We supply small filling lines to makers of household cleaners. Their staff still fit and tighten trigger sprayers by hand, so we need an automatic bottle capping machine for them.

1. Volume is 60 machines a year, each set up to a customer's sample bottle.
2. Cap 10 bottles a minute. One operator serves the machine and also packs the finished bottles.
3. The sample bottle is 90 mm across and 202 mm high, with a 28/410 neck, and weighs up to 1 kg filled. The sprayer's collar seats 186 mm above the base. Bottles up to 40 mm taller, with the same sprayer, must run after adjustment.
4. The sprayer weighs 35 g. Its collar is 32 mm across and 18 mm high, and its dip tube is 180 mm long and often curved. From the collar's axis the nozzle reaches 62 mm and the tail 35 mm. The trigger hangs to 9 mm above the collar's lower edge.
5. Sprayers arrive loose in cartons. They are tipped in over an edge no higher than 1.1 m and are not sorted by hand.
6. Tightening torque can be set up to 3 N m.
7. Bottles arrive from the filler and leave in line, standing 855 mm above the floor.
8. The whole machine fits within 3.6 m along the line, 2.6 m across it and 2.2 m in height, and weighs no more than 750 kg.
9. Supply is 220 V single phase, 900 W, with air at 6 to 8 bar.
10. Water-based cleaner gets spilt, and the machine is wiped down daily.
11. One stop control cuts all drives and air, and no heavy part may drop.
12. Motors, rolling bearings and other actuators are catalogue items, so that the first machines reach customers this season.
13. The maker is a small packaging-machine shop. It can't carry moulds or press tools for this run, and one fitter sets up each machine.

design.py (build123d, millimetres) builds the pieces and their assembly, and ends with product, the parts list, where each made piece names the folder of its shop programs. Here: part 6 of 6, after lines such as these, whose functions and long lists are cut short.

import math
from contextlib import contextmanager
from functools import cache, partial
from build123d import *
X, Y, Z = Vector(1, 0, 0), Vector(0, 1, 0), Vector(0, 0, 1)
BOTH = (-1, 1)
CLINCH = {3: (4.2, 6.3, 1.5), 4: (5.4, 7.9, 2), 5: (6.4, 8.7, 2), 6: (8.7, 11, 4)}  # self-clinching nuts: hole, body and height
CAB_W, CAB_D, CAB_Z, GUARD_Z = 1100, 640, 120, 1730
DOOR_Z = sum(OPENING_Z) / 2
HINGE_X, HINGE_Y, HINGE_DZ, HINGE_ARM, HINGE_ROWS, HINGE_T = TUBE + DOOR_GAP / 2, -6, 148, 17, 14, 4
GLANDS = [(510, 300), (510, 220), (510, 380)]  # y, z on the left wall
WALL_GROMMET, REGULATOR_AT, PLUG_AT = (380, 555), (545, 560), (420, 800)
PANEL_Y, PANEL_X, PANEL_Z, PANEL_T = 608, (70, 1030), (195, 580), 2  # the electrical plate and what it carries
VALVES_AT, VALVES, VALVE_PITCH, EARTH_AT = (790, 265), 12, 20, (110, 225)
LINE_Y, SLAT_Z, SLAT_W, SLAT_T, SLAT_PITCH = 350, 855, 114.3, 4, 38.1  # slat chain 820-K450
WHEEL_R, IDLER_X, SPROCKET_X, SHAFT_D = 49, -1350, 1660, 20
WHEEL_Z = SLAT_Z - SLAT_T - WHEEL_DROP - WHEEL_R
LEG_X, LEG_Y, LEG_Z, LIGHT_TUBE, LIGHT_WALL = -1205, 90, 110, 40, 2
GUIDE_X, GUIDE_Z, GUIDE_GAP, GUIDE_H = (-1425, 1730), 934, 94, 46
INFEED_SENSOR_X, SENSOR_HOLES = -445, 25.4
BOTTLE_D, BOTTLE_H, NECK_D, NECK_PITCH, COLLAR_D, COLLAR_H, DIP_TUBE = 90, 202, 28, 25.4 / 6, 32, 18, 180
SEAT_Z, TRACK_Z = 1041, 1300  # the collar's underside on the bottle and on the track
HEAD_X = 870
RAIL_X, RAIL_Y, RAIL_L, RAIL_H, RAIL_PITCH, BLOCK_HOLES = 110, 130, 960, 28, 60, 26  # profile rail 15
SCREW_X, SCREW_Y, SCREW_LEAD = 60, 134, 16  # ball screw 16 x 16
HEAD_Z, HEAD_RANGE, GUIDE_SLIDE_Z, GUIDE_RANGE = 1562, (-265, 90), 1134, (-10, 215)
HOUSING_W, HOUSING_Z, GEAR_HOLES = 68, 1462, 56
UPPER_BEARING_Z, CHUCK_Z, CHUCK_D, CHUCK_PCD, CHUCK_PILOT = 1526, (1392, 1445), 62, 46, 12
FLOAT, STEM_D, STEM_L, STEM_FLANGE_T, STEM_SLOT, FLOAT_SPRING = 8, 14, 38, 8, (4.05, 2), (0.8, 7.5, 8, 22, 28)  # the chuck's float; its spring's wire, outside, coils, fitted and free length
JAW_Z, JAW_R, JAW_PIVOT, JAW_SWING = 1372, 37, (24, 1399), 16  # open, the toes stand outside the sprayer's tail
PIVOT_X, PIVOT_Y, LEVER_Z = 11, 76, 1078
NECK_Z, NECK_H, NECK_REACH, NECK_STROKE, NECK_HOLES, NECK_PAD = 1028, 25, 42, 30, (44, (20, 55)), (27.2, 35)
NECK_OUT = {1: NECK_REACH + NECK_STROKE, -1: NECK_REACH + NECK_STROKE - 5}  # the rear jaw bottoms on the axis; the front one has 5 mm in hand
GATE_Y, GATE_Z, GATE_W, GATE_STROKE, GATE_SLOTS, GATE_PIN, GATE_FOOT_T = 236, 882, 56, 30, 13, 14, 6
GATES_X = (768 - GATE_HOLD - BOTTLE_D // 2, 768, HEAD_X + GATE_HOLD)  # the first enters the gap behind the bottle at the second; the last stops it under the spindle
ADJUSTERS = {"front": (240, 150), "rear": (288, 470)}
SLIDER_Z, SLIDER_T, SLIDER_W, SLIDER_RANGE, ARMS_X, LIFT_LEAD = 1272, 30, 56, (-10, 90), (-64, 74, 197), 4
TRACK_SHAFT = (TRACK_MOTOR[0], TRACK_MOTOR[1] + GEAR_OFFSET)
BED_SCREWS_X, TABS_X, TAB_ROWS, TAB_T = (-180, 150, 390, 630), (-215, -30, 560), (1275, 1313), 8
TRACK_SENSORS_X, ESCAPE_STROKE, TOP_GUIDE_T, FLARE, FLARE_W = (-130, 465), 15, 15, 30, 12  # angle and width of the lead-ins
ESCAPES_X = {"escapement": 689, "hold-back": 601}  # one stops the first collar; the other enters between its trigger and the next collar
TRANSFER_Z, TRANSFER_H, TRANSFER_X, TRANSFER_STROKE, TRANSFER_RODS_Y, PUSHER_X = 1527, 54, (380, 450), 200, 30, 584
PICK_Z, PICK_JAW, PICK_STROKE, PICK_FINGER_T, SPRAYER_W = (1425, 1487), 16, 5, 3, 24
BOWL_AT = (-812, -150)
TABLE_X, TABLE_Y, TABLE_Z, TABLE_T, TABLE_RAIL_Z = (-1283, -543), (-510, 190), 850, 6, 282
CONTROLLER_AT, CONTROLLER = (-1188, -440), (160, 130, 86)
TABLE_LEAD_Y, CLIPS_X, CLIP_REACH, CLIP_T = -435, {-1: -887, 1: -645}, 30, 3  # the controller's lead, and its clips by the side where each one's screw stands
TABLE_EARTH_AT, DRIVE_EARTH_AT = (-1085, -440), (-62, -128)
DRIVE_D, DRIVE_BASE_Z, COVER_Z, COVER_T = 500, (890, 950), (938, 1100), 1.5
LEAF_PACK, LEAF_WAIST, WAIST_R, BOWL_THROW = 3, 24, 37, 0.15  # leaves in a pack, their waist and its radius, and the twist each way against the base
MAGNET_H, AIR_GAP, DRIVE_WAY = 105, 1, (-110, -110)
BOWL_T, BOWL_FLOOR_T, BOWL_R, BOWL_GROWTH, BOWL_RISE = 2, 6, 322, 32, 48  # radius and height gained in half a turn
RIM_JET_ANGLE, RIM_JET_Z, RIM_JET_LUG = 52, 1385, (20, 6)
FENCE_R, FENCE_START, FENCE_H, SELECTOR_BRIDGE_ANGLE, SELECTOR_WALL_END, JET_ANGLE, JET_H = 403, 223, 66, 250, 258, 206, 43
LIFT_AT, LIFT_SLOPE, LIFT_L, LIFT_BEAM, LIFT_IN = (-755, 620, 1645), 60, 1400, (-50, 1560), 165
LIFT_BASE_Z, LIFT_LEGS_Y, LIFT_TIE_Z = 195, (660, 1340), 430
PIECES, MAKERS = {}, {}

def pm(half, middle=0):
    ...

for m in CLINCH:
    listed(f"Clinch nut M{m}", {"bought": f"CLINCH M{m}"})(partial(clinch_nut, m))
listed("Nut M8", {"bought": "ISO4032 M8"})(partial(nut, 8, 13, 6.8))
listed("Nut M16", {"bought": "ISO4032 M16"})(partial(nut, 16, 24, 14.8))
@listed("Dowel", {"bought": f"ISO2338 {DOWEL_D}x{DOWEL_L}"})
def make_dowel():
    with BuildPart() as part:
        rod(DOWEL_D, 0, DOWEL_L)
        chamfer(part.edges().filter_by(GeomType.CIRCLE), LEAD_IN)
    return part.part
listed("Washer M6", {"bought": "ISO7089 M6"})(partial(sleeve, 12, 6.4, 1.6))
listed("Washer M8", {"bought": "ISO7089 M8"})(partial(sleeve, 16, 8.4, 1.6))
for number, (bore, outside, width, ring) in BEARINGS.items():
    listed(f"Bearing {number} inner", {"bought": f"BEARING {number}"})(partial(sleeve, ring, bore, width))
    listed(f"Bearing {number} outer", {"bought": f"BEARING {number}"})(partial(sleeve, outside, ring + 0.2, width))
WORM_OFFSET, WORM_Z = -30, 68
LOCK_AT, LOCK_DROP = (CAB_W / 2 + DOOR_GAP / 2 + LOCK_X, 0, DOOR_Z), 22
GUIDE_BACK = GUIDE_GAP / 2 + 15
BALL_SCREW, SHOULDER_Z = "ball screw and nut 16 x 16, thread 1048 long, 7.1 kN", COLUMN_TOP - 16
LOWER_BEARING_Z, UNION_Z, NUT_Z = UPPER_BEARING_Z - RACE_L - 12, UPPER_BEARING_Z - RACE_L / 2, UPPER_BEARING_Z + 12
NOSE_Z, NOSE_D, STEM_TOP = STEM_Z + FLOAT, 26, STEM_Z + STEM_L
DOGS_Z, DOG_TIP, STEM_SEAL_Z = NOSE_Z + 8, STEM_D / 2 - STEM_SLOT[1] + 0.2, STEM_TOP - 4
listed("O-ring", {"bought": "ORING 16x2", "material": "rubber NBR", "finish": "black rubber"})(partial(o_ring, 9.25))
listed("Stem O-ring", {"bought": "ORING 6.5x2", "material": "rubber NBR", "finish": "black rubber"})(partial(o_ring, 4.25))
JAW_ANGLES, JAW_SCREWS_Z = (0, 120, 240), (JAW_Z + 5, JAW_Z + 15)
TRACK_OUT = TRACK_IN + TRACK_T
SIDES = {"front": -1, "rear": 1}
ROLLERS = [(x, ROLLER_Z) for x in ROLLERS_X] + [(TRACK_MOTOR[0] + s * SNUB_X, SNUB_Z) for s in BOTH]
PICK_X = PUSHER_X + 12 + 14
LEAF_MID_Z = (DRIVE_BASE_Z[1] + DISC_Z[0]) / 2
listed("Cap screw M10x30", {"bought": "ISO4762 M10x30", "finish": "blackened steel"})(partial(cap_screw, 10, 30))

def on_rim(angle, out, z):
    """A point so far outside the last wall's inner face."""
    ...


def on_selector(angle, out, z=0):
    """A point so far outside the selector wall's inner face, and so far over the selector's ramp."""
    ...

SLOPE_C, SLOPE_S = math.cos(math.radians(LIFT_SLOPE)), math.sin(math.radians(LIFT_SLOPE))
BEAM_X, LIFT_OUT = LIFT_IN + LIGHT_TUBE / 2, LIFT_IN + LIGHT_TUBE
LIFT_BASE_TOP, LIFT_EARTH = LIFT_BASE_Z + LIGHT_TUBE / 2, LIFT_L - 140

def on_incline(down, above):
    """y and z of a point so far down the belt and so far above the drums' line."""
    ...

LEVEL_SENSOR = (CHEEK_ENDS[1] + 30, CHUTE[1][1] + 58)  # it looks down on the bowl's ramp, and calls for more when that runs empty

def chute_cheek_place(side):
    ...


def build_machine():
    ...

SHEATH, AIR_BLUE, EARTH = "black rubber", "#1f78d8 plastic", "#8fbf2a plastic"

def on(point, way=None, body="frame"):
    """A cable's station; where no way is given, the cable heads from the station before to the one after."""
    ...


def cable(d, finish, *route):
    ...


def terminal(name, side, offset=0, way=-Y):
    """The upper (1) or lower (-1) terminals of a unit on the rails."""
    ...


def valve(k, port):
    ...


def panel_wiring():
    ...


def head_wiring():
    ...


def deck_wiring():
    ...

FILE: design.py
def feeder_wiring():
    wall = lambda dy, dz: [on((x, WALL_GROMMET[0] + dy, WALL_GROMMET[1] + dz), -X) for x in (20, -15)]
    gland = lambda k: [on((x, *GLANDS[k]), -X) for x in (15, -25)]
    beside = lambda angle, out, z: on(Vector(*BOWL_AT) + on_selector(angle, out, z), body="bowl")
    jet_way = Z.cross(X.rotate(Axis.Z, -JET_ANGLE))
    jet = Vector(*BOWL_AT) + on_selector(JET_ANGLE, BOWL_T + CLINCH[5][2] + 12, JET_H) - jet_way * 16
    rim = lambda angle, out, z, way=None: on(Vector(*BOWL_AT) + on_rim(angle, out, z), way, "bowl")
    port = lambda y: Vector(CONTROLLER_AT[0] + CONTROLLER[0] / 2 + 22, CONTROLLER_AT[1] + y, TABLE_Z + 40)
    way, leg = Vector(*BOWL_AT) + Vector(*DRIVE_WAY), TABLE_X[1]
    hank = [(leg + x, -440 + 9 * k, z) for k in range(3) for x, z in ((-35, 330), (-58, 318), (-100 + 12 * k, 440), (-85, 515 - 25 * k), (-32, 515 - 25 * k))]
    lift = Vector(LIFT_AT[0], LIFT_LEGS_Y[0], LIFT_TIE_Z + LIGHT_TUBE / 2 + 45)
    left, coil = LIFT_AT[0] - LIFT_OUT, (BOWL_AT[0] - 20, BOWL_AT[1] - 44, DRIVE_BASE_Z[1] + 60)
    motor = Vector(left - WORM_Z - 75, *on_incline(LIFT_L + WORM_OFFSET, 100))
    eye = (Pos(LIFT_AT[0], 0, 0) * chute_cheek_place(-1) * Pos(-6.5, LEVEL_SENSOR[0] + 17, LEVEL_SENSOR[1] - 8)).position
    return [
        cable(8, AIR_BLUE, on((-24, REGULATOR_AT[0] - 32, REGULATOR_AT[1]), -Y), (-55, 440, 540), *[on(p, X) for _, p, _ in wall(5, -4)[::-1]], (300, 400, 330), (600, 480, 250), on((VALVES_AT[0] - 122, PANEL_Y - 20, VALVES_AT[1]), Y)),
        cable(5, SHEATH, terminal("Safety relay", -1, 7), (120, 400, 500), *wall(5, 5), (-70, 450, 620), on((-24, REGULATOR_AT[0], REGULATOR_AT[1] + 38), -Z)),
        *[cable(4, SHEATH, terminal("PLC", 1, 4 * s - 60), (120, 390, 570), *wall(-6, 3 * s), (-70, LINE_Y + s * 60, 660), (-200, LINE_Y + s * 80, 722), (-450, LINE_Y + s * 85, 740), (-440, LINE_Y + s * 135, 860), on((INFEED_SENSOR_X, LINE_Y + s * (GUIDE_BACK + 34), GUIDE_Z), -Y * s)) for s in BOTH],
        cable(9, SHEATH, terminal("Relay row", -1), (200, 480, 290), *gland(0), (-90, 470, 480), (-200, 400, 700), (-480, 300, 700), (leg + 10, 120, 815), (leg + 8, -330, 800), (leg - 20, -440, 600), *hank,
              (leg + 8, -440, 640), (leg + 14, -435, 835), (leg - 25, -430, 872), *[on((CLIPS_X[side], TABLE_LEAD_Y, TABLE_Z + 7), -X) for side in (1, -1)], (-1016, -430, 880), on(port(20), -X)),
        cable(9, SHEATH, on(port(-20), X), (-1010, -440, 868), (-960, -350, 858), on((way.X, way.Y, DRIVE_BASE_Z[0] - 5), Z), on((way.X, way.Y, DRIVE_BASE_Z[1] + 10), Z), on(coil, Y)),
        cable(8, SHEATH, terminal("Relay row", -1, 20), (200, 470, 350), *gland(2), (-100, 490, 540), (-250, 470, 700), (-520, 540, 640), (-670, 580, 470), on(lift + (70, -59, -5), Y)),
        cable(6, AIR_BLUE, valve(11, 1), (800, 400, 330), (150, 420, 420), *wall(-1, -8), (-90, 440, 660), (-250, 460, 740), (-700, 480, 800), (-900, 470, 1020), (-930, 410, 1200),
              *[beside(*p) for p in ((248, 20, -10), (240, 10, 25), (228, 8, 38), (216, 12, JET_H))], on(jet, jet_way, "bowl")),
        cable(6, AIR_BLUE, valve(11, 1), (800, 394, 336), (150, 414, 426), *wall(-7, -5), (-90, 430, 655), (-220, 390, 690), (-500, 285, 690), (-640, 235, 760), (-650, 235, 1000),
              *[rim(*p) for p in ((290, -12, 1250), (310, -2, 1272), (326, 4, 1315), (340, 8, 1320), (0, 7, 1322), (15, 7, 1324), (30, 7, 1327), (43, 7, 1340), (50, 7, 1371))],
              rim(RIM_JET_ANGLE, 6.5, RIM_JET_Z + 23, Z), rim(RIM_JET_ANGLE - 0.5, 0, RIM_JET_Z + 54), rim(RIM_JET_ANGLE - 2.3, -12, RIM_JET_Z + 16, -Z)),
        cable(8, SHEATH, on(lift + (-120, 0, 0), -X), (left + 50, 720, 480), (left - 20, 800, 300), (left - 60, 1300, 280), (left - 180, 1420, 400), on(motor, (0, SLOPE_S, SLOPE_C))),
        cable(7, SHEATH, on(lift + (-100, 0, 55), Z), (left + 10, 620, 700), (left - 10, 625, 1300), (left - 30, 570, 1590), (left - 45, 470, 1590), (eye.X + 8, eye.Y + 90, eye.Z + 20), on(eye, -Y)),
        cable(3, EARTH, on(motor, (0, -SLOPE_S, -SLOPE_C)), (left - 90, *on_incline(LIFT_EARTH + 50, 40)), on((left - 3.2, *on_incline(LIFT_EARTH + 15, 0)), (0, -SLOPE_C, SLOPE_S))),
        cable(3, EARTH, on(port(-20), X), (-1050, -455, 872), on((TABLE_EARTH_AT[0] + 15, TABLE_EARTH_AT[1], TABLE_Z + 2.6), -X)),
        cable(3, EARTH, on(coil, -Y), (way.X + 35, way.Y + 5, DRIVE_BASE_Z[1] + 30), on((BOWL_AT[0] + DRIVE_EARTH_AT[0] - 15, BOWL_AT[1] + DRIVE_EARTH_AT[1], DRIVE_BASE_Z[1] + 2.6), X)),
    ]


def wiring():
    return panel_wiring() + head_wiring() + deck_wiring() + feeder_wiring()


def show():
    """One cycle at 10 bottles a minute: locate a bottle, fetch a sprayer, straighten its tube, seat it, tighten it, let go."""
    pair = lambda name, value, sides=("front", "rear"): {f"{side} {name}": value for side in sides}
    jaws = lambda value: {f"jaw {k + 1}": value for k in range(len(JAW_ANGLES))}
    fingers = lambda value: pair("guide finger", value, ("left", "right"))
    clamps = {f"{name} clamp": NECK_OUT[s] - NECK_REACH for name, s in SIDES.items()}
    stroked = TRACK_Z - DIP_TUBE + 25 - (LEVER_Z - 10)  # the guide's ring is 25 above the tube's tip
    seated, turns, give = SEAT_Z - TRACK_Z, 2, FLOAT / 2
    cycle = [  # a gate or pin enters a queue only while that stands still
        (0.4, {"gate 3": GATE_STROKE, "gate 2": GATE_STROKE, "escapement": ESCAPE_STROKE, **jaws(JAW_SWING)}),
        (0.2, {"gate 1": GATE_STROKE, "hold-back": ESCAPE_STROKE, **pair("pick finger", PICK_JAW - SPRAYER_W / 2)}),
        (0.2, {"gate 2": 0, "escapement": 0}),
        (0.8, {"transfer": TRANSFER_STROKE, "tube guide": 200}),
        (0.3, {"gate 2": GATE_STROKE, "escapement": ESCAPE_STROKE, **clamps, **jaws(0.4), **fingers(90)}),
        (0.2, {"gate 1": 0, **pair("pick finger", 0)}),
        (0.5, {"transfer": 0, "tube guide": stroked}),
        (0.4, {"hold-back": 0, "tube guide": 0, "head": -stroked}),
        (0.3, fingers(0)),
        (0.5, {"head": seated + turns * NECK_PITCH}),
        (0.1, {"head": seated + turns * NECK_PITCH - give, "chuck float": give}),
        (0.8, {"head": seated - give, "spindle": 360 * turns}),
        (0.1, {"head": seated, "chuck float": 0}),
        (0.2, jaws(JAW_SWING)),
        (0.7, {"head": 0}),
        (0.3, {**pair("clamp", 0), "gate 3": 0, **jaws(0)}),
    ]
    steps, clock = [], 0
    for seconds, moves in cycle:
        clock += seconds
        belts = {name: round(speed * clock) for name, speed in (("conveyor drive", 180), ("belt drive", 240), ("elevator drive", 120))}
        steps.append({"move": {**moves, **belts}, "seconds": seconds})
    return steps


if __name__ == "__main__":
    line = build_machine()
    assembly = Compound(children=[
        *line.copies("Left post"),  # Left post
        *line.copies("Right post"),  # Right post
        *line.copies("Rear post"),  # Rear post
        *line.copies("Long rail"),  # Long rail
        *line.copies("Short rail"),  # Short rail
        *line.copies("Post foot plate"),  # Post foot plate
        *line.copies("Floor pan"),  # Floor pan
        *line.copies("Castor plate"),  # Castor plate
        *line.copies("Deck"),  # Deck
        *line.copies("Hanger rail"),  # Hanger rail
        *line.copies("Narrow rail"),  # Narrow rail
        *line.copies("Post cap"),  # Post cap
        *line.copies("Mullion lug"),  # Mullion lug
        *line.copies("Left wall"),  # Left wall
        *line.copies("Clinch nut M5"),  # Clinch nut M5
        *line.copies("Right wall"),  # Right wall
        *line.copies("Rear wall"),  # Rear wall
        *line.copies("Panel stud"),  # Panel stud
        *line.copies("Castor fork"),  # Castor fork
        *line.copies("Castor wheel"),  # Castor wheel
        *line.copies("Button screw M8x12"),  # Button screw M8x12
        *line.copies("Steel foot"),  # Steel foot
        *line.copies("Foot pad"),  # Foot pad
        *line.copies("Nut M16"),  # Nut M16
        *line.copies("Grommet"),  # Grommet
        *line.copies("Lock washer M5"),  # Lock washer M5
        *line.copies("Earth lug"),  # Earth lug
        *line.copies("Button screw M5x10"),  # Button screw M5x10
        *line.copies("Wall grommet"),  # Wall grommet
        *line.copies("Cable gland"),  # Cable gland
        *line.copies("Gland nut"),  # Gland nut
        *line.copies("Filter regulator"),  # Filter regulator
        *line.copies("Button screw M5x8"),  # Button screw M5x8
        *line.copies("Electrical plate"),  # Electrical plate
        *line.copies("Clinch nut M4"),  # Clinch nut M4
        *line.copies("DIN rail"),  # DIN rail
        *line.copies("Button screw M4x6"),  # Button screw M4x6
        *line.copies("Breaker"),  # Breaker
        *line.copies("Contactor"),  # Contactor
        *line.copies("Safety relay"),  # Safety relay
        *line.copies("Power supply"),  # Power supply
        *line.copies("PLC"),  # PLC
        *line.copies("Terminal row"),  # Terminal row
        *line.copies("Relay row"),  # Relay row
        *line.copies("Servo drive"),  # Servo drive
        *line.copies("Inverter"),  # Inverter
        *line.copies("Belt controller"),  # Belt controller
        *line.copies("Button screw M4x8"),  # Button screw M4x8
        *line.copies("Valve bank"),  # Valve bank
        *line.copies("Cap screw M4x25"),  # Cap screw M4x25
        *line.copies("Cap screw M6x12"),  # Cap screw M6x12
        *line.copies("Column base"),  # Column base
        *line.copies("Dowel"),  # Dowel
        *line.copies("Column cheek"),  # Column cheek
        *line.copies("Cap screw M6x25"),  # Cap screw M6x25
        *line.copies("Left rail bar"),  # Left rail bar
        *line.copies("Profile rail"),  # Profile rail
        *line.copies("Cap screw M4x16"),  # Cap screw M4x16
        *line.copies("Rail block"),  # Rail block
        *line.copies("Bumper"),  # Bumper
        *line.copies("Home switch"),  # Home switch
        *line.copies("Cap screw M3x12"),  # Cap screw M3x12
        *line.copies("Right rail bar"),  # Right rail bar
        *line.copies("Bearing 6000 inner"),  # Bearing 6000 inner
        *line.copies("Bearing 6000 outer"),  # Bearing 6000 outer
        *line.copies("Ball screw"),  # Ball screw
        *line.copies("Ball nut"),  # Ball nut
        *line.copies("Nut block"),  # Nut block
        *line.copies("Cap screw M4x20"),  # Cap screw M4x20
        *line.copies("Column top"),  # Column top
        *line.copies("Cap screw M6x30"),  # Cap screw M6x30
        *line.copies("Bearing 6001 inner"),  # Bearing 6001 inner
        *line.copies("Bearing 6001 outer"),  # Bearing 6001 outer

        *line.copies("Lock nut M12"),  # Lock nut M12
        *line.copies("Motor stool"),  # Motor stool
        *line.copies("Screw coupling"),  # Screw coupling
        *line.copies("Slide servo"),  # Slide servo
        *line.copies("Slide encoder cap"),  # Slide encoder cap
        *line.copies("Slide servo shaft"),  # Slide servo shaft
        *line.copies("Cap screw M5x80"),  # Cap screw M5x80
        *line.copies("Cross bar"),  # Cross bar
        *line.copies("Washer M6"),  # Washer M6
        *line.copies("Clamp shelf"),  # Clamp shelf
        *line.copies("Cap screw M6x20"),  # Cap screw M6x20
        *line.copies("Neck cylinder"),  # Neck cylinder
        *line.copies("Neck slide"),  # Neck slide
        *line.copies("Cap screw M4x30"),  # Cap screw M4x30
        *line.copies("Neck jaw"),  # Neck jaw
        *line.copies("Neck pad"),  # Neck pad
        *line.copies("Cap screw M8x20"),  # Cap screw M8x20
        *line.copies("Head carriage"),  # Head carriage
        *line.copies("Cap screw M4x12"),  # Cap screw M4x12
        *line.copies("Cap screw M5x14"),  # Cap screw M5x14
        *line.copies("Guide carriage"),  # Guide carriage
        *line.copies("Guide gripper"),  # Guide gripper
        *line.copies("Guide lever"),  # Guide lever
        *line.copies("Cap screw M5x35"),  # Cap screw M5x35
        *line.copies("Guide finger"),  # Guide finger
        *line.copies("Button screw M4x20"),  # Button screw M4x20
        *line.copies("Spindle housing"),  # Spindle housing
        *line.copies("Shaft seal"),  # Shaft seal
        *line.copies("Seal shim"),  # Seal shim
        *line.copies("Bearing 6004 inner"),  # Bearing 6004 inner
        *line.copies("Bearing 6004 outer"),  # Bearing 6004 outer
        *line.copies("Spindle"),  # Spindle
        *line.copies("O-ring"),  # O-ring
        *line.copies("Float spring"),  # Float spring
        *line.copies("Chuck stem"),  # Chuck stem
        *line.copies("Stem O-ring"),  # Stem O-ring
        *line.copies("Flag screw"),  # Flag screw
        *line.copies("Dog screw"),  # Dog screw
        *line.copies("Seal race"),  # Seal race
        *line.copies("Lock nut M20"),  # Lock nut M20
        *line.copies("Spindle coupling"),  # Spindle coupling
        *line.copies("Air elbow"),  # Air elbow
        *line.copies("Spindle sensor"),  # Spindle sensor
        *line.copies("Spindle bracket"),  # Spindle bracket
        *line.copies("Bracket gusset"),  # Bracket gusset
        *line.copies("Cap screw M5x30"),  # Cap screw M5x30
        *line.copies("Spindle gearbox"),  # Spindle gearbox
        *line.copies("Spindle servo"),  # Spindle servo
        *line.copies("Spindle gear output"),  # Spindle gear output
        *line.copies("Cap screw M5x40"),  # Cap screw M5x40
        *line.copies("Chuck"),  # Chuck
        *line.copies("Chuck jaw"),  # Chuck jaw
        *line.copies("Cap screw M4x55"),  # Cap screw M4x55
        *line.copies("Chuck finger"),  # Chuck finger
        *line.copies("Button screw M5x16"),  # Button screw M5x16
        *line.copies("Finger pad"),  # Finger pad
        *line.copies("Chain bracket"),  # Chain bracket
        *line.copies("Cap screw M4x8"),  # Cap screw M4x8
        *line.copies("Chain anchor"),  # Chain anchor
        *line.copies("Cap screw M5x10"),  # Cap screw M5x10
        *line.copies("Chain end"),  # Chain end
        *line.copies("Drag chain"),  # Drag chain
        *line.copies("Rear main channel"),  # Rear main channel
        *line.copies("Rear infeed channel"),  # Rear infeed channel
        *line.copies("Clinch nut M6"),  # Clinch nut M6
        *line.copies("Splice plate"),  # Splice plate
        *line.copies("Splice strip"),  # Splice strip
        *line.copies("Button screw M6x8"),  # Button screw M6x8
        *line.copies("Wear strip"),  # Wear strip
        *line.copies("Channel spacer"),  # Channel spacer
        *line.copies("Button screw M6x12"),  # Button screw M6x12
        *line.copies("Return shoe"),  # Return shoe
        *line.copies("Conveyor shaft"),  # Conveyor shaft
        *line.copies("Key"),  # Key
        *line.copies("Sprocket"),  # Sprocket
        *line.copies("Set screw M8x16"),  # Set screw M8x16
        *line.copies("Short sprocket sleeve"),  # Short sprocket sleeve
        *line.copies("Long sprocket sleeve"),  # Long sprocket sleeve
        *line.copies("Idler wheel"),  # Idler wheel
        *line.copies("Idler axle"),  # Idler axle
        *line.copies("Idler spacer"),  # Idler spacer
        *line.copies("Slat chain"),  # Slat chain
        *line.copies("Front main channel"),  # Front main channel
        *line.copies("Front infeed channel"),  # Front infeed channel
        *line.copies("Bearing housing"),  # Bearing housing
        *line.copies("Take-up plate"),  # Take-up plate
        *line.copies("Washer M8"),  # Washer M8
        *line.copies("End cap"),  # End cap
        *line.copies("Dead plate"),  # Dead plate
        *line.copies("Infeed cover"),  # Infeed cover
        *line.copies("Conveyor foot"),  # Conveyor foot
        *line.copies("Leg head"),  # Leg head
        *line.copies("Conveyor leg"),  # Conveyor leg
        *line.copies("Leg tie"),  # Leg tie
        *line.copies("Leg foot plate"),  # Leg foot plate
        *line.copies("Foot stud"),  # Foot stud
        *line.copies("Foot base"),  # Foot base
        *line.copies("Cap screw M6x16"),  # Cap screw M6x16
        *line.copies("Conveyor gearbox"),  # Conveyor gearbox
        *line.copies("Conveyor motor"),  # Conveyor motor
        *line.copies("Conveyor gear output"),  # Conveyor gear output
        *line.copies("Gate foot"),  # Gate foot
        *line.copies("Gate plate"),  # Gate plate
        *line.copies("Gate cylinder"),  # Gate cylinder
        *line.copies("Gate piston"),  # Gate piston
        *line.copies("Gate pin"),  # Gate pin
        *line.copies("Sensor strip"),  # Sensor strip
        *line.copies("Button screw M5x20"),  # Button screw M5x20
        *line.copies("Photo sensor"),  # Photo sensor
        *line.copies("Cap screw M3x16"),  # Cap screw M3x16
        *line.copies("Guide rail"),  # Guide rail
        *line.copies("Guide liner"),  # Guide liner
        *line.copies("Beam sensor"),  # Beam sensor
        *line.copies("Rail bracket"),  # Rail bracket
        *line.copies("Button screw M6x16"),  # Button screw M6x16
        *line.copies("Rail clamp"),  # Rail clamp
        *line.copies("Rail post"),  # Rail post
        *line.copies("Rail pin"),  # Rail pin
        *line.copies("Star knob"),  # Star knob
        *line.copies("Stand base"),  # Stand base
        *line.copies("Stand rod"),  # Stand rod
        *line.copies("Stand top"),  # Stand top
        *line.copies("Stand hanger"),  # Stand hanger
        *line.copies("Clamp arm"),  # Clamp arm
        *line.copies("Arm upright"),  # Arm upright
        *line.copies("Cap screw M8x25"),  # Cap screw M8x25
        *line.copies("Rod socket"),  # Rod socket
        *line.copies("Column rod"),  # Column rod
        *line.copies("Set screw M8x10"),  # Set screw M8x10
        *line.copies("Box clamp"),  # Box clamp
        *line.copies("Set screw M8x12"),  # Set screw M8x12
        *line.copies("Box back"),  # Box back
        *line.copies("Box grommet"),  # Box grommet
        *line.copies("Screen box"),  # Screen box
        *line.copies("Box floor"),  # Box floor
        *line.copies("Box cheek"),  # Box cheek
        *line.copies("Start button"),  # Start button
        *line.copies("Selector"),  # Selector
        *line.copies("Stop button"),  # Stop button
        *line.copies("Touch screen"),  # Touch screen
        *line.copies("Screen glass"),  # Screen glass
        *line.copies("Screen clamp"),  # Screen clamp
        *line.copies("Shaft collar"),  # Shaft collar
        *line.copies("Set screw M8x8"),  # Set screw M8x8
        *line.copies("Front slider"),  # Front slider
        *line.copies("Slider bush"),  # Slider bush
        *line.copies("Set screw M5x10"),  # Set screw M5x10
        *line.copies("Lead screw"),  # Lead screw
        *line.copies("Lead nut"),  # Lead nut
        *line.copies("Cap screw M5x16"),  # Cap screw M5x16
        *line.copies("Rear slider"),  # Rear slider
        *line.copies("Front track plate"),  # Front track plate
        *line.copies("Front track arm"),  # Front track arm
        *line.copies("Belt bed"),  # Belt bed
        *line.copies("Collar guide"),  # Collar guide
        *line.copies("Tall tab"),  # Tall tab
        *line.copies("Track tab"),  # Track tab
        *line.copies("Cap screw M5x20"),  # Cap screw M5x20
        *line.copies("Guide holder"),  # Guide holder
        *line.copies("Front top guide"),  # Front top guide
        *line.copies("Head guide"),  # Head guide
        *line.copies("Button screw M4x35"),  # Button screw M4x35
        *line.copies("Cover rail"),  # Cover rail
        *line.copies("Escapement cylinder"),  # Escapement cylinder
        *line.copies("Escapement pin"),  # Escapement pin
        *line.copies("Roller stud"),  # Roller stud
        *line.copies("Roller"),  # Roller
        *line.copies("Track motor"),  # Track motor
        *line.copies("Track motor shaft"),  # Track motor shaft
        *line.copies("Cap screw M6x60"),  # Cap screw M6x60
        *line.copies("Track pulley"),  # Track pulley
        *line.copies("Set screw M5x12"),  # Set screw M5x12
        *line.copies("Cap belt"),  # Cap belt
        *line.copies("Cap screw M8x60"),  # Cap screw M8x60
        *line.copies("Rear track plate"),  # Rear track plate
        *line.copies("Rear track arm"),  # Rear track arm
        *line.copies("Slide rail"),  # Slide rail
        *line.copies("Top guide"),  # Top guide
        *line.copies("Transfer beam"),  # Transfer beam
        *line.copies("Ball bush"),  # Ball bush
        *line.copies("Transfer cylinder"),  # Transfer cylinder
        *line.copies("Transfer piston"),  # Transfer piston
        *line.copies("Push rod"),  # Push rod
        *line.copies("Transfer rod"),  # Transfer rod
        *line.copies("Pusher plate"),  # Pusher plate
        *line.copies("Pick gripper"),  # Pick gripper
        *line.copies("Pick jaw"),  # Pick jaw
        *line.copies("Pick finger"),  # Pick finger
        *line.copies("Button screw M4x10"),  # Button screw M4x10
        *line.copies("Front pick finger"),  # Front pick finger
        *line.copies("Front head bar"),  # Front head bar
        *line.copies("Cap screw M8x35"),  # Cap screw M8x35
        *line.copies("Screw bush"),  # Screw bush
        *line.copies("Handwheel"),  # Handwheel
        *line.copies("Set screw M6x8"),  # Set screw M6x8
        *line.copies("Rivet nut M6"),  # Rivet nut M6
        *line.copies("Bar hanger"),  # Bar hanger
        *line.copies("Rear head bar"),  # Rear head bar
        *line.copies("Mullion"),  # Mullion
        *line.copies("Rivet nut M5"),  # Rivet nut M5
        *line.copies("Left door"),  # Left door
        *line.copies("Door tab"),  # Door tab
        *line.copies("Hinge post leaf"),  # Hinge post leaf
        *line.copies("Hinge door leaf"),  # Hinge door leaf
        *line.copies("Right door"),  # Right door
        *line.copies("Door lock"),  # Door lock
        *line.copies("Lock barrel"),  # Lock barrel
        *line.copies("Lock tongue"),  # Lock tongue
        *line.copies("Table leg"),  # Table leg
        *line.copies("Table long rail"),  # Table long rail
        *line.copies("Table short rail"),  # Table short rail
        *line.copies("Table top"),  # Table top
        *line.copies("Table foot plate"),  # Table foot plate
        *line.copies("Table foot"),  # Table foot
        *line.copies("Table foot pad"),  # Table foot pad
        *line.copies("Cable clip"),  # Cable clip
        *line.copies("Bowl controller"),  # Bowl controller
        *line.copies("Controller panel"),  # Controller panel
        *line.copies("Rubber mount"),  # Rubber mount
        *line.copies("Drive base"),  # Drive base
        *line.copies("Cord grip"),  # Cord grip
        *line.copies("Cap screw M10x70"),  # Cap screw M10x70
        *line.copies("Magnet"),  # Magnet
        *line.copies("Spring seat"),  # Spring seat
        *line.copies("Cap screw M10x50"),  # Cap screw M10x50
        *line.copies("Leaf spring"),  # Leaf spring
        *line.copies("Spring clamp"),  # Spring clamp
        *line.copies("Cap screw M10x30"),  # Cap screw M10x30
        *line.copies("Top disc"),  # Top disc
        *line.copies("Armature"),  # Armature
        *line.copies("Drive cover"),  # Drive cover
        *line.copies("Bowl floor"),  # Bowl floor
        *line.copies("Bowl wall A"),  # Bowl wall A
        *line.copies("Bowl wall B"),  # Bowl wall B
        *line.copies("Bowl ramp A"),  # Bowl ramp A
        *line.copies("Bowl wall C"),  # Bowl wall C
        *line.copies("Bowl ramp B"),  # Bowl ramp B
        *line.copies("Bowl wall D"),  # Bowl wall D
        *line.copies("Bowl ramp C"),  # Bowl ramp C
        *line.copies("Bowl wall E"),  # Bowl wall E
        *line.copies("Bowl ramp D"),  # Bowl ramp D
        *line.copies("Bowl wall F"),  # Bowl wall F
        *line.copies("Bowl ramp E"),  # Bowl ramp E
        *line.copies("Bowl wall G"),  # Bowl wall G
        *line.copies("Falling gusset"),  # Falling gusset
        *line.copies("Selector ramp"),  # Selector ramp
        *line.copies("Tail rail"),  # Tail rail
        *line.copies("Nozzle rail"),  # Nozzle rail
        *line.copies("Selector fence"),  # Selector fence
        *line.copies("Selector wall"),  # Selector wall
        *line.copies("Tail guide"),  # Tail guide
        *line.copies("Selector bridge"),  # Selector bridge
        *line.copies("Outlet rail"),  # Outlet rail
        *line.copies("Outlet strut"),  # Outlet strut
        *line.copies("Outlet stay"),  # Outlet stay
        *line.copies("Outlet brace"),  # Outlet brace
        *line.copies("Outlet bridge"),  # Outlet bridge
        *line.copies("Rim strip"),  # Rim strip
        *line.copies("Wiper"),  # Wiper
        *line.copies("Tube finger"),  # Tube finger
        *line.copies("Jet lug"),  # Jet lug
        *line.copies("Jet throttle"),  # Jet throttle
        *line.copies("Hose clip"),  # Hose clip
        *line.copies("Bowl washer"),  # Bowl washer
        *line.copies("Cap screw M16x35"),  # Cap screw M16x35
        *line.copies("Button screw M10x25"),  # Button screw M10x25
        *line.copies("Lift sill"),  # Lift sill
        *line.copies("Lift runner"),  # Lift runner
        *line.copies("Tall lift leg"),  # Tall lift leg
        *line.copies("Short lift leg"),  # Short lift leg
        *line.copies("Left lift beam"),  # Left lift beam
        *line.copies("Right lift beam"),  # Right lift beam
        *line.copies("Lift tie"),  # Lift tie
        *line.copies("Belt pan"),  # Belt pan
        *line.copies("Lift skirt"),  # Lift skirt
        *line.copies("Jack lug"),  # Jack lug
        *line.copies("Hopper cheek"),  # Hopper cheek
        *line.copies("Hopper side"),  # Hopper side
        *line.copies("Hopper back"),  # Hopper back
        *line.copies("Hopper rim"),  # Hopper rim
        *line.copies("Chute cheek"),  # Chute cheek
        *line.copies("Chute"),  # Chute
        *line.copies("Hopper flap"),  # Hopper flap
        *line.copies("Lift controller"),  # Lift controller
        *line.copies("Clinch nut M3"),  # Clinch nut M3
        *line.copies("Drum shell"),  # Drum shell
        *line.copies("Idler drum end"),  # Idler drum end
        *line.copies("Axle shim"),  # Axle shim
        *line.copies("Drum axle"),  # Drum axle
        *line.copies("Nut M8"),  # Nut M8
        *line.copies("Hex screw M8x70"),  # Hex screw M8x70
        *line.copies("Drive drum end"),  # Drive drum end
        *line.copies("Drum shaft"),  # Drum shaft
        *line.copies("Long drum sleeve"),  # Long drum sleeve
        *line.copies("Short drum sleeve"),  # Short drum sleeve
        *line.copies("Set screw M6x16"),  # Set screw M6x16
        *line.copies("Bearing keeper"),  # Bearing keeper
        *line.copies("Cap screw M6x35"),  # Cap screw M6x35
        *line.copies("Elevator gearbox"),  # Elevator gearbox
        *line.copies("Elevator motor"),  # Elevator motor
        *line.copies("Elevator gear output"),  # Elevator gear output
        *line.copies("Lift belt"),  # Lift belt
        *line.copies("Drum guard"),  # Drum guard
        *line.copies("Return guard"),  # Return guard
        *line.copies("Guard end"),  # Guard end
        *line.copies("Mains plug"),  # Mains plug
        *line.copies("Bottle"),  # Bottle
        *line.copies("Sprayer"),  # Sprayer
    ])

    def joint(name, kind, on, at, axis, travel=None, **words):
        return {"name": name, "type": kind, "on": on, "moves": name, "at": list(at), "axis": list(axis), **({"range": list(travel)} if travel else {}), **words}

    def drive(name, fixed, moving, rated, peak, speed, **words):
        return {"joint": name, "by": [fixed, moving], "rated": rated, "peak": peak, "speed": speed, **words}

    def stops(name, travel, low, high=None):
        return [{"joint": name, "at": end, "between": list(pair)} for end, pair in zip(travel, (low, high or low))]

    spindle_at, lift_foot = Vector(HEAD_X, LINE_Y, 0), (LIFT_AT[0], *on_incline(LIFT_L, 0))
    product = {
        "name": "Automatic trigger-sprayer capping machine",
        "yearly": 60,
        "pieces": {name: PIECES[name] for name in line.places},
        "bodies": line.bodies,
        "joins": line.joins,
        "joints": [
            joint("head", "slide", "frame", spindle_at + (0, RAIL_Y, HEAD_Z), Z, HEAD_RANGE),
            joint("head screw", "hinge", "frame", spindle_at + (-SCREW_X, SCREW_Y, SHOULDER_Z), Z),
            joint("tube guide", "slide", "frame", spindle_at + (0, RAIL_Y, GUIDE_SLIDE_Z), Z, GUIDE_RANGE),
            joint("tube guide screw", "hinge", "frame", spindle_at + (SCREW_X, SCREW_Y, SHOULDER_Z), Z),
            joint("spindle", "hinge", "head", spindle_at + Z * UNION_Z, -Z),
            joint("chuck float", "slide", "spindle", spindle_at + Z * DOGS_Z, Z, (0, FLOAT)),
            *[joint(f"jaw {k + 1}", "hinge", "chuck float", spindle_at + Vector(JAW_PIVOT[0], 0, JAW_PIVOT[1]).rotate(Axis.Z, a), -Y.rotate(Axis.Z, a), (0, JAW_SWING)) for k, a in enumerate(JAW_ANGLES)],
            *[joint(f"{name} guide finger", "hinge", "tube guide", spindle_at + (s * PIVOT_X, PIVOT_Y, LEVER_Z), -Z * s, (0, 90)) for s, name in zip(BOTH, ("left", "right"))],
            *[joint(f"{name} clamp", "slide", "frame", spindle_at + (0, s * NECK_OUT[s], NECK_Z), -Y * s, (0, NECK_STROKE)) for name, s in SIDES.items()],
            *[joint(f"gate {k + 1}", "slide", "frame", (x, GATE_Y, GATE_Z), Y, (0, GATE_STROKE)) for k, x in enumerate(GATES_X)],
            joint("transfer", "slide", "frame", (TRANSFER_X[1], LINE_Y, TRANSFER_Z), X, (0, TRANSFER_STROKE)),
            *[joint(f"{name} pick finger", "slide", "transfer", (PICK_X, LINE_Y, PICK_Z[0]), -Y * s, (0, PICK_STROKE)) for name, s in SIDES.items()],
            *[joint(f"{name} handwheel", "hinge", "frame", (x, y, GUARD_Z), -Z, holds_by=[f"Lead nut-{k + 1}", f"Lead screw-{k + 1}"]) for k, (name, (x, y)) in enumerate(ADJUSTERS.items())],
            # The transfer beam is slid up its rods before the track is raised, and held by its set screws; that setting is not a joint here
            *[joint(f"{name} track", "slide", "frame", (x, y, SLIDER_Z), Z, SLIDER_RANGE, holds_by=[f"Lead nut-{k + 1}", f"Lead screw-{k + 1}"]) for k, (name, (x, y)) in enumerate(ADJUSTERS.items())],
            *[joint(name, "slide", "front track", (x, LINE_Y - TRACK_OUT, TAB_ROWS[1]), Y, (0, ESCAPE_STROKE)) for name, x in ESCAPES_X.items()],
            joint("belt drive", "hinge", "front track", (TRACK_SHAFT[0], LINE_Y - TRACK_OUT, TRACK_SHAFT[1]), Y),
            *[joint(f"belt roller {k + 1}", "hinge", "front track", (x, LINE_Y - 10, z), Y) for k, (x, z) in enumerate(ROLLERS)],
            joint("conveyor drive", "hinge", "frame", (SPROCKET_X, LINE_Y, WHEEL_Z), Y),
            joint("conveyor idler", "hinge", "frame", (IDLER_X, LINE_Y, WHEEL_Z), Y),
            joint("elevator drive", "hinge", "frame", lift_foot, X),
            joint("elevator idler", "hinge", "frame", LIFT_AT, X),
            # The bowl twists on all nine leaves, whose upper ends go with it, and lifts 0.3 mm as it does
            joint("bowl", "hinge", "frame", (*BOWL_AT, LEAF_MID_Z), -Z, pm(BOWL_THROW), flexes="Leaf spring-1"),
            joint("right door", "hinge", "frame", (CAB_W - HINGE_X, HINGE_Y, DOOR_Z), Z, (0, 172), holds_by="hand"),
            joint("left door", "hinge", "frame", (HINGE_X, HINGE_Y, DOOR_Z), -Z, (0, 172), holds_by="hand", after={"right door": 90}),
            joint("door lock", "hinge", "right door", Vector(LOCK_AT) - Z * LOCK_DROP, Y, (0, 90), holds_by=["Lock barrel-1", "Door lock-1"]),
        ],
        "stops": [
            *stops("head", HEAD_RANGE, ("Nut block-1", "Bumper-1"), ("Ball nut-1", "Bumper-2")),
            *stops("tube guide", GUIDE_RANGE, ("Nut block-2", "Bumper-3"), ("Ball nut-2", "Bumper-4")),
            *stops("chuck float", (0, FLOAT), ("Chuck stem-1", "Dog screw-1"), ("Chuck stem-1", "Spindle-1")),
            *stops("front track", SLIDER_RANGE, ("Front slider-1", "Shaft collar-1"), ("Slider bush-1", "Shaft collar-2")),
            *stops("rear track", SLIDER_RANGE, ("Rear slider-1", "Shaft collar-3"), ("Slider bush-3", "Shaft collar-4")),
        ],
        "springs": [{"copy": "Float spring-1", "from": ["chuck float", list(spindle_at + Z * STEM_TOP)], "to": ["spindle", list(spindle_at + Z * (STEM_TOP + FLOAT_SPRING[3]))]}],
        "couples": [
            {"follows": "head screw", "drive": "head", "ratio": -360 / SCREW_LEAD, "between": ["Ball screw-1", "Ball nut-1"], "unit": True},
            {"follows": "tube guide screw", "drive": "tube guide", "ratio": -360 / SCREW_LEAD, "between": ["Ball screw-2", "Ball nut-2"], "unit": True},
            *[{"follows": f"{name} track", "drive": f"{name} handwheel", "ratio": LIFT_LEAD / 360, "between": [f"Lead nut-{k + 1}", f"Lead screw-{k + 1}"], "unit": True} for k, name in enumerate(ADJUSTERS)],
            *[{"follows": f"belt roller {k + 1}", "drive": "belt drive", "between": [f"Roller-{k + 1}", "Track pulley-1"], "belt": "Cap belt-1", "crossed": k > 1} for k in range(len(ROLLERS))],
            {"follows": "conveyor idler", "drive": "conveyor drive", "between": ["Idler wheel-1", "Sprocket-1"], "belt": "Slat chain-1"},
            {"follows": "elevator idler", "drive": "elevator drive", "between": ["Drum shell-1", "Drum shell-2"], "belt": "Lift belt-1"},
        ],
        "drives": [
            # 1.27 N m on a lead of 16 at 90% gives 450 N; the drives' 8.4 A peak trebles it. 450 mm/s is 1690 rpm, under the screws' whip limit of 1780
            drive("head", "Slide servo-1", "Slide servo shaft-1", 450, 1350, 450, brake=True),
            drive("tube guide", "Slide servo-2", "Slide servo shaft-2", 450, 1350, 450, brake=True),
            drive("spindle", "Spindle gearbox-1", "Spindle gear output-1", 6, 18, 2400),
            # One piston moves all jaws of a gripper together
            *[drive(f"jaw {k}", "Chuck-1", f"Chuck jaw-{k}", 20, 20, 160) for k in (1, 2, 3)],
            *[drive(f"{name} guide finger", "Guide gripper-1", f"Guide lever-{k + 1}", 0.55, 0.55, 600) for k, name in enumerate(("left", "right"))],
            *[drive(f"{name} pick finger", "Pick gripper-1", f"Pick jaw-{k + 1}", 42, 42, 50) for k, name in enumerate(("rear", "front"))],
            drive("rear clamp", "Neck cylinder-1", "Neck slide-1", 377, 377, 150),
            drive("front clamp", "Neck cylinder-2", "Neck slide-2", 300, 300, 150),  # at 4.8 bar, so that the rear jaw stays on its stop
            *[drive(f"gate {k}", f"Gate cylinder-{k}", f"Gate piston-{k}", 158, 188, 250) for k in (1, 2, 3)],
            drive("transfer", "Transfer cylinder-1", "Transfer piston-1", 158, 188, 500),
            *[drive(name, f"Escapement cylinder-{k + 1}", f"Escapement pin-{k + 1}", 40, 47, 200) for k, name in enumerate(ESCAPES_X)],
            drive("belt drive", "Track motor-1", "Track motor shaft-1", 6, 8, 270),
            drive("conveyor drive", "Conveyor gearbox-1", "Conveyor gear output-1", 26, 45, 270),
            drive("elevator drive", "Elevator gearbox-1", "Elevator gear output-1", 19, 33, 160),
            drive("bowl", "Magnet-1", "Armature-1", 160, 170, 50),  # 1400 N on leaves that lean 35 degrees at a radius of 175
        ],
        "tools": [{"on": "Chuck-1", "at": [HEAD_X, LINE_Y, TRACK_Z + COLLAR_H / 2], "payload_kg": 0.035}, {"on": "Pick gripper-1", "at": [PICK_X, LINE_Y, TRACK_Z + 55], "payload_kg": 0.035}],
        "order": line.steps,
        # Rails: mains 220 V 10 A through the breaker and its 30 mA trip; 220 V behind the contactor for all drives; 24 V 5 A from the power supply.
        # Earth: a lug each on the electrical plate, the deck, the spindle bracket, the bowl's stand and base, and the elevator's frame; every motor cable has its earth core.
        # Head, tube guide and spindle servos: a servo drive each (2.8 A, 8.4 A peak), power and brake in 4 x 0.75 + 2 x 0.5, encoder in 3 pairs;
        #   those of the slides rise inside the column, those of the spindle in the drag chain.
        #   Each brake's relay is worked by its own drive's brake output, and its 24 V come through a contact of the safety relay: a stop or a trip applies the brake without the PLC.
        # Conveyor motor: inverter, 4 x 0.75. Track motor: belt controller, 5 x 0.5. Magnet and elevator motor: their own controllers, fed through the relay row.
        # Home switches of both slides and the spindle, reed switches, gate, track and infeed sensors: PLC inputs, 3 x 0.25. Level sensor: the elevator's controller. Valves: PLC outputs, one loom.
        # Screen, start button and selector: PLC, one loom. Stop button: both channels of the safety relay, which drops the contactor, the drives' safe torque off, the brakes and the dump valve;
        # the start button resets it. The guard has no panes, and so no door switches.
        # Air: 6 bar from the filter regulator to the valve bank; a valve each for three gates, escapement, hold-back, transfer, pick gripper, two clamps, tube guide, chuck and the bowl's two jets.
        #   The front clamp's valve stands on a regulator plate, set to 4.8 bar; the plate is not drawn
        "cables": wiring(),
        "show": show(),
        "spec": {
            "grams": 660000,
            "volts": 220,
            "watts": 900,
            "loads": [{"joint": "spindle", "newton_metres": 3}],
            "flows": [{"of": "air", "bar": 6, "in": [HEAD_X + HOUSING_W / 2 + 12, LINE_Y, UNION_Z + 14], "out": [HEAD_X, LINE_Y, CHUCK_Z[1] - 7], "bore": 2}],
        },
    }
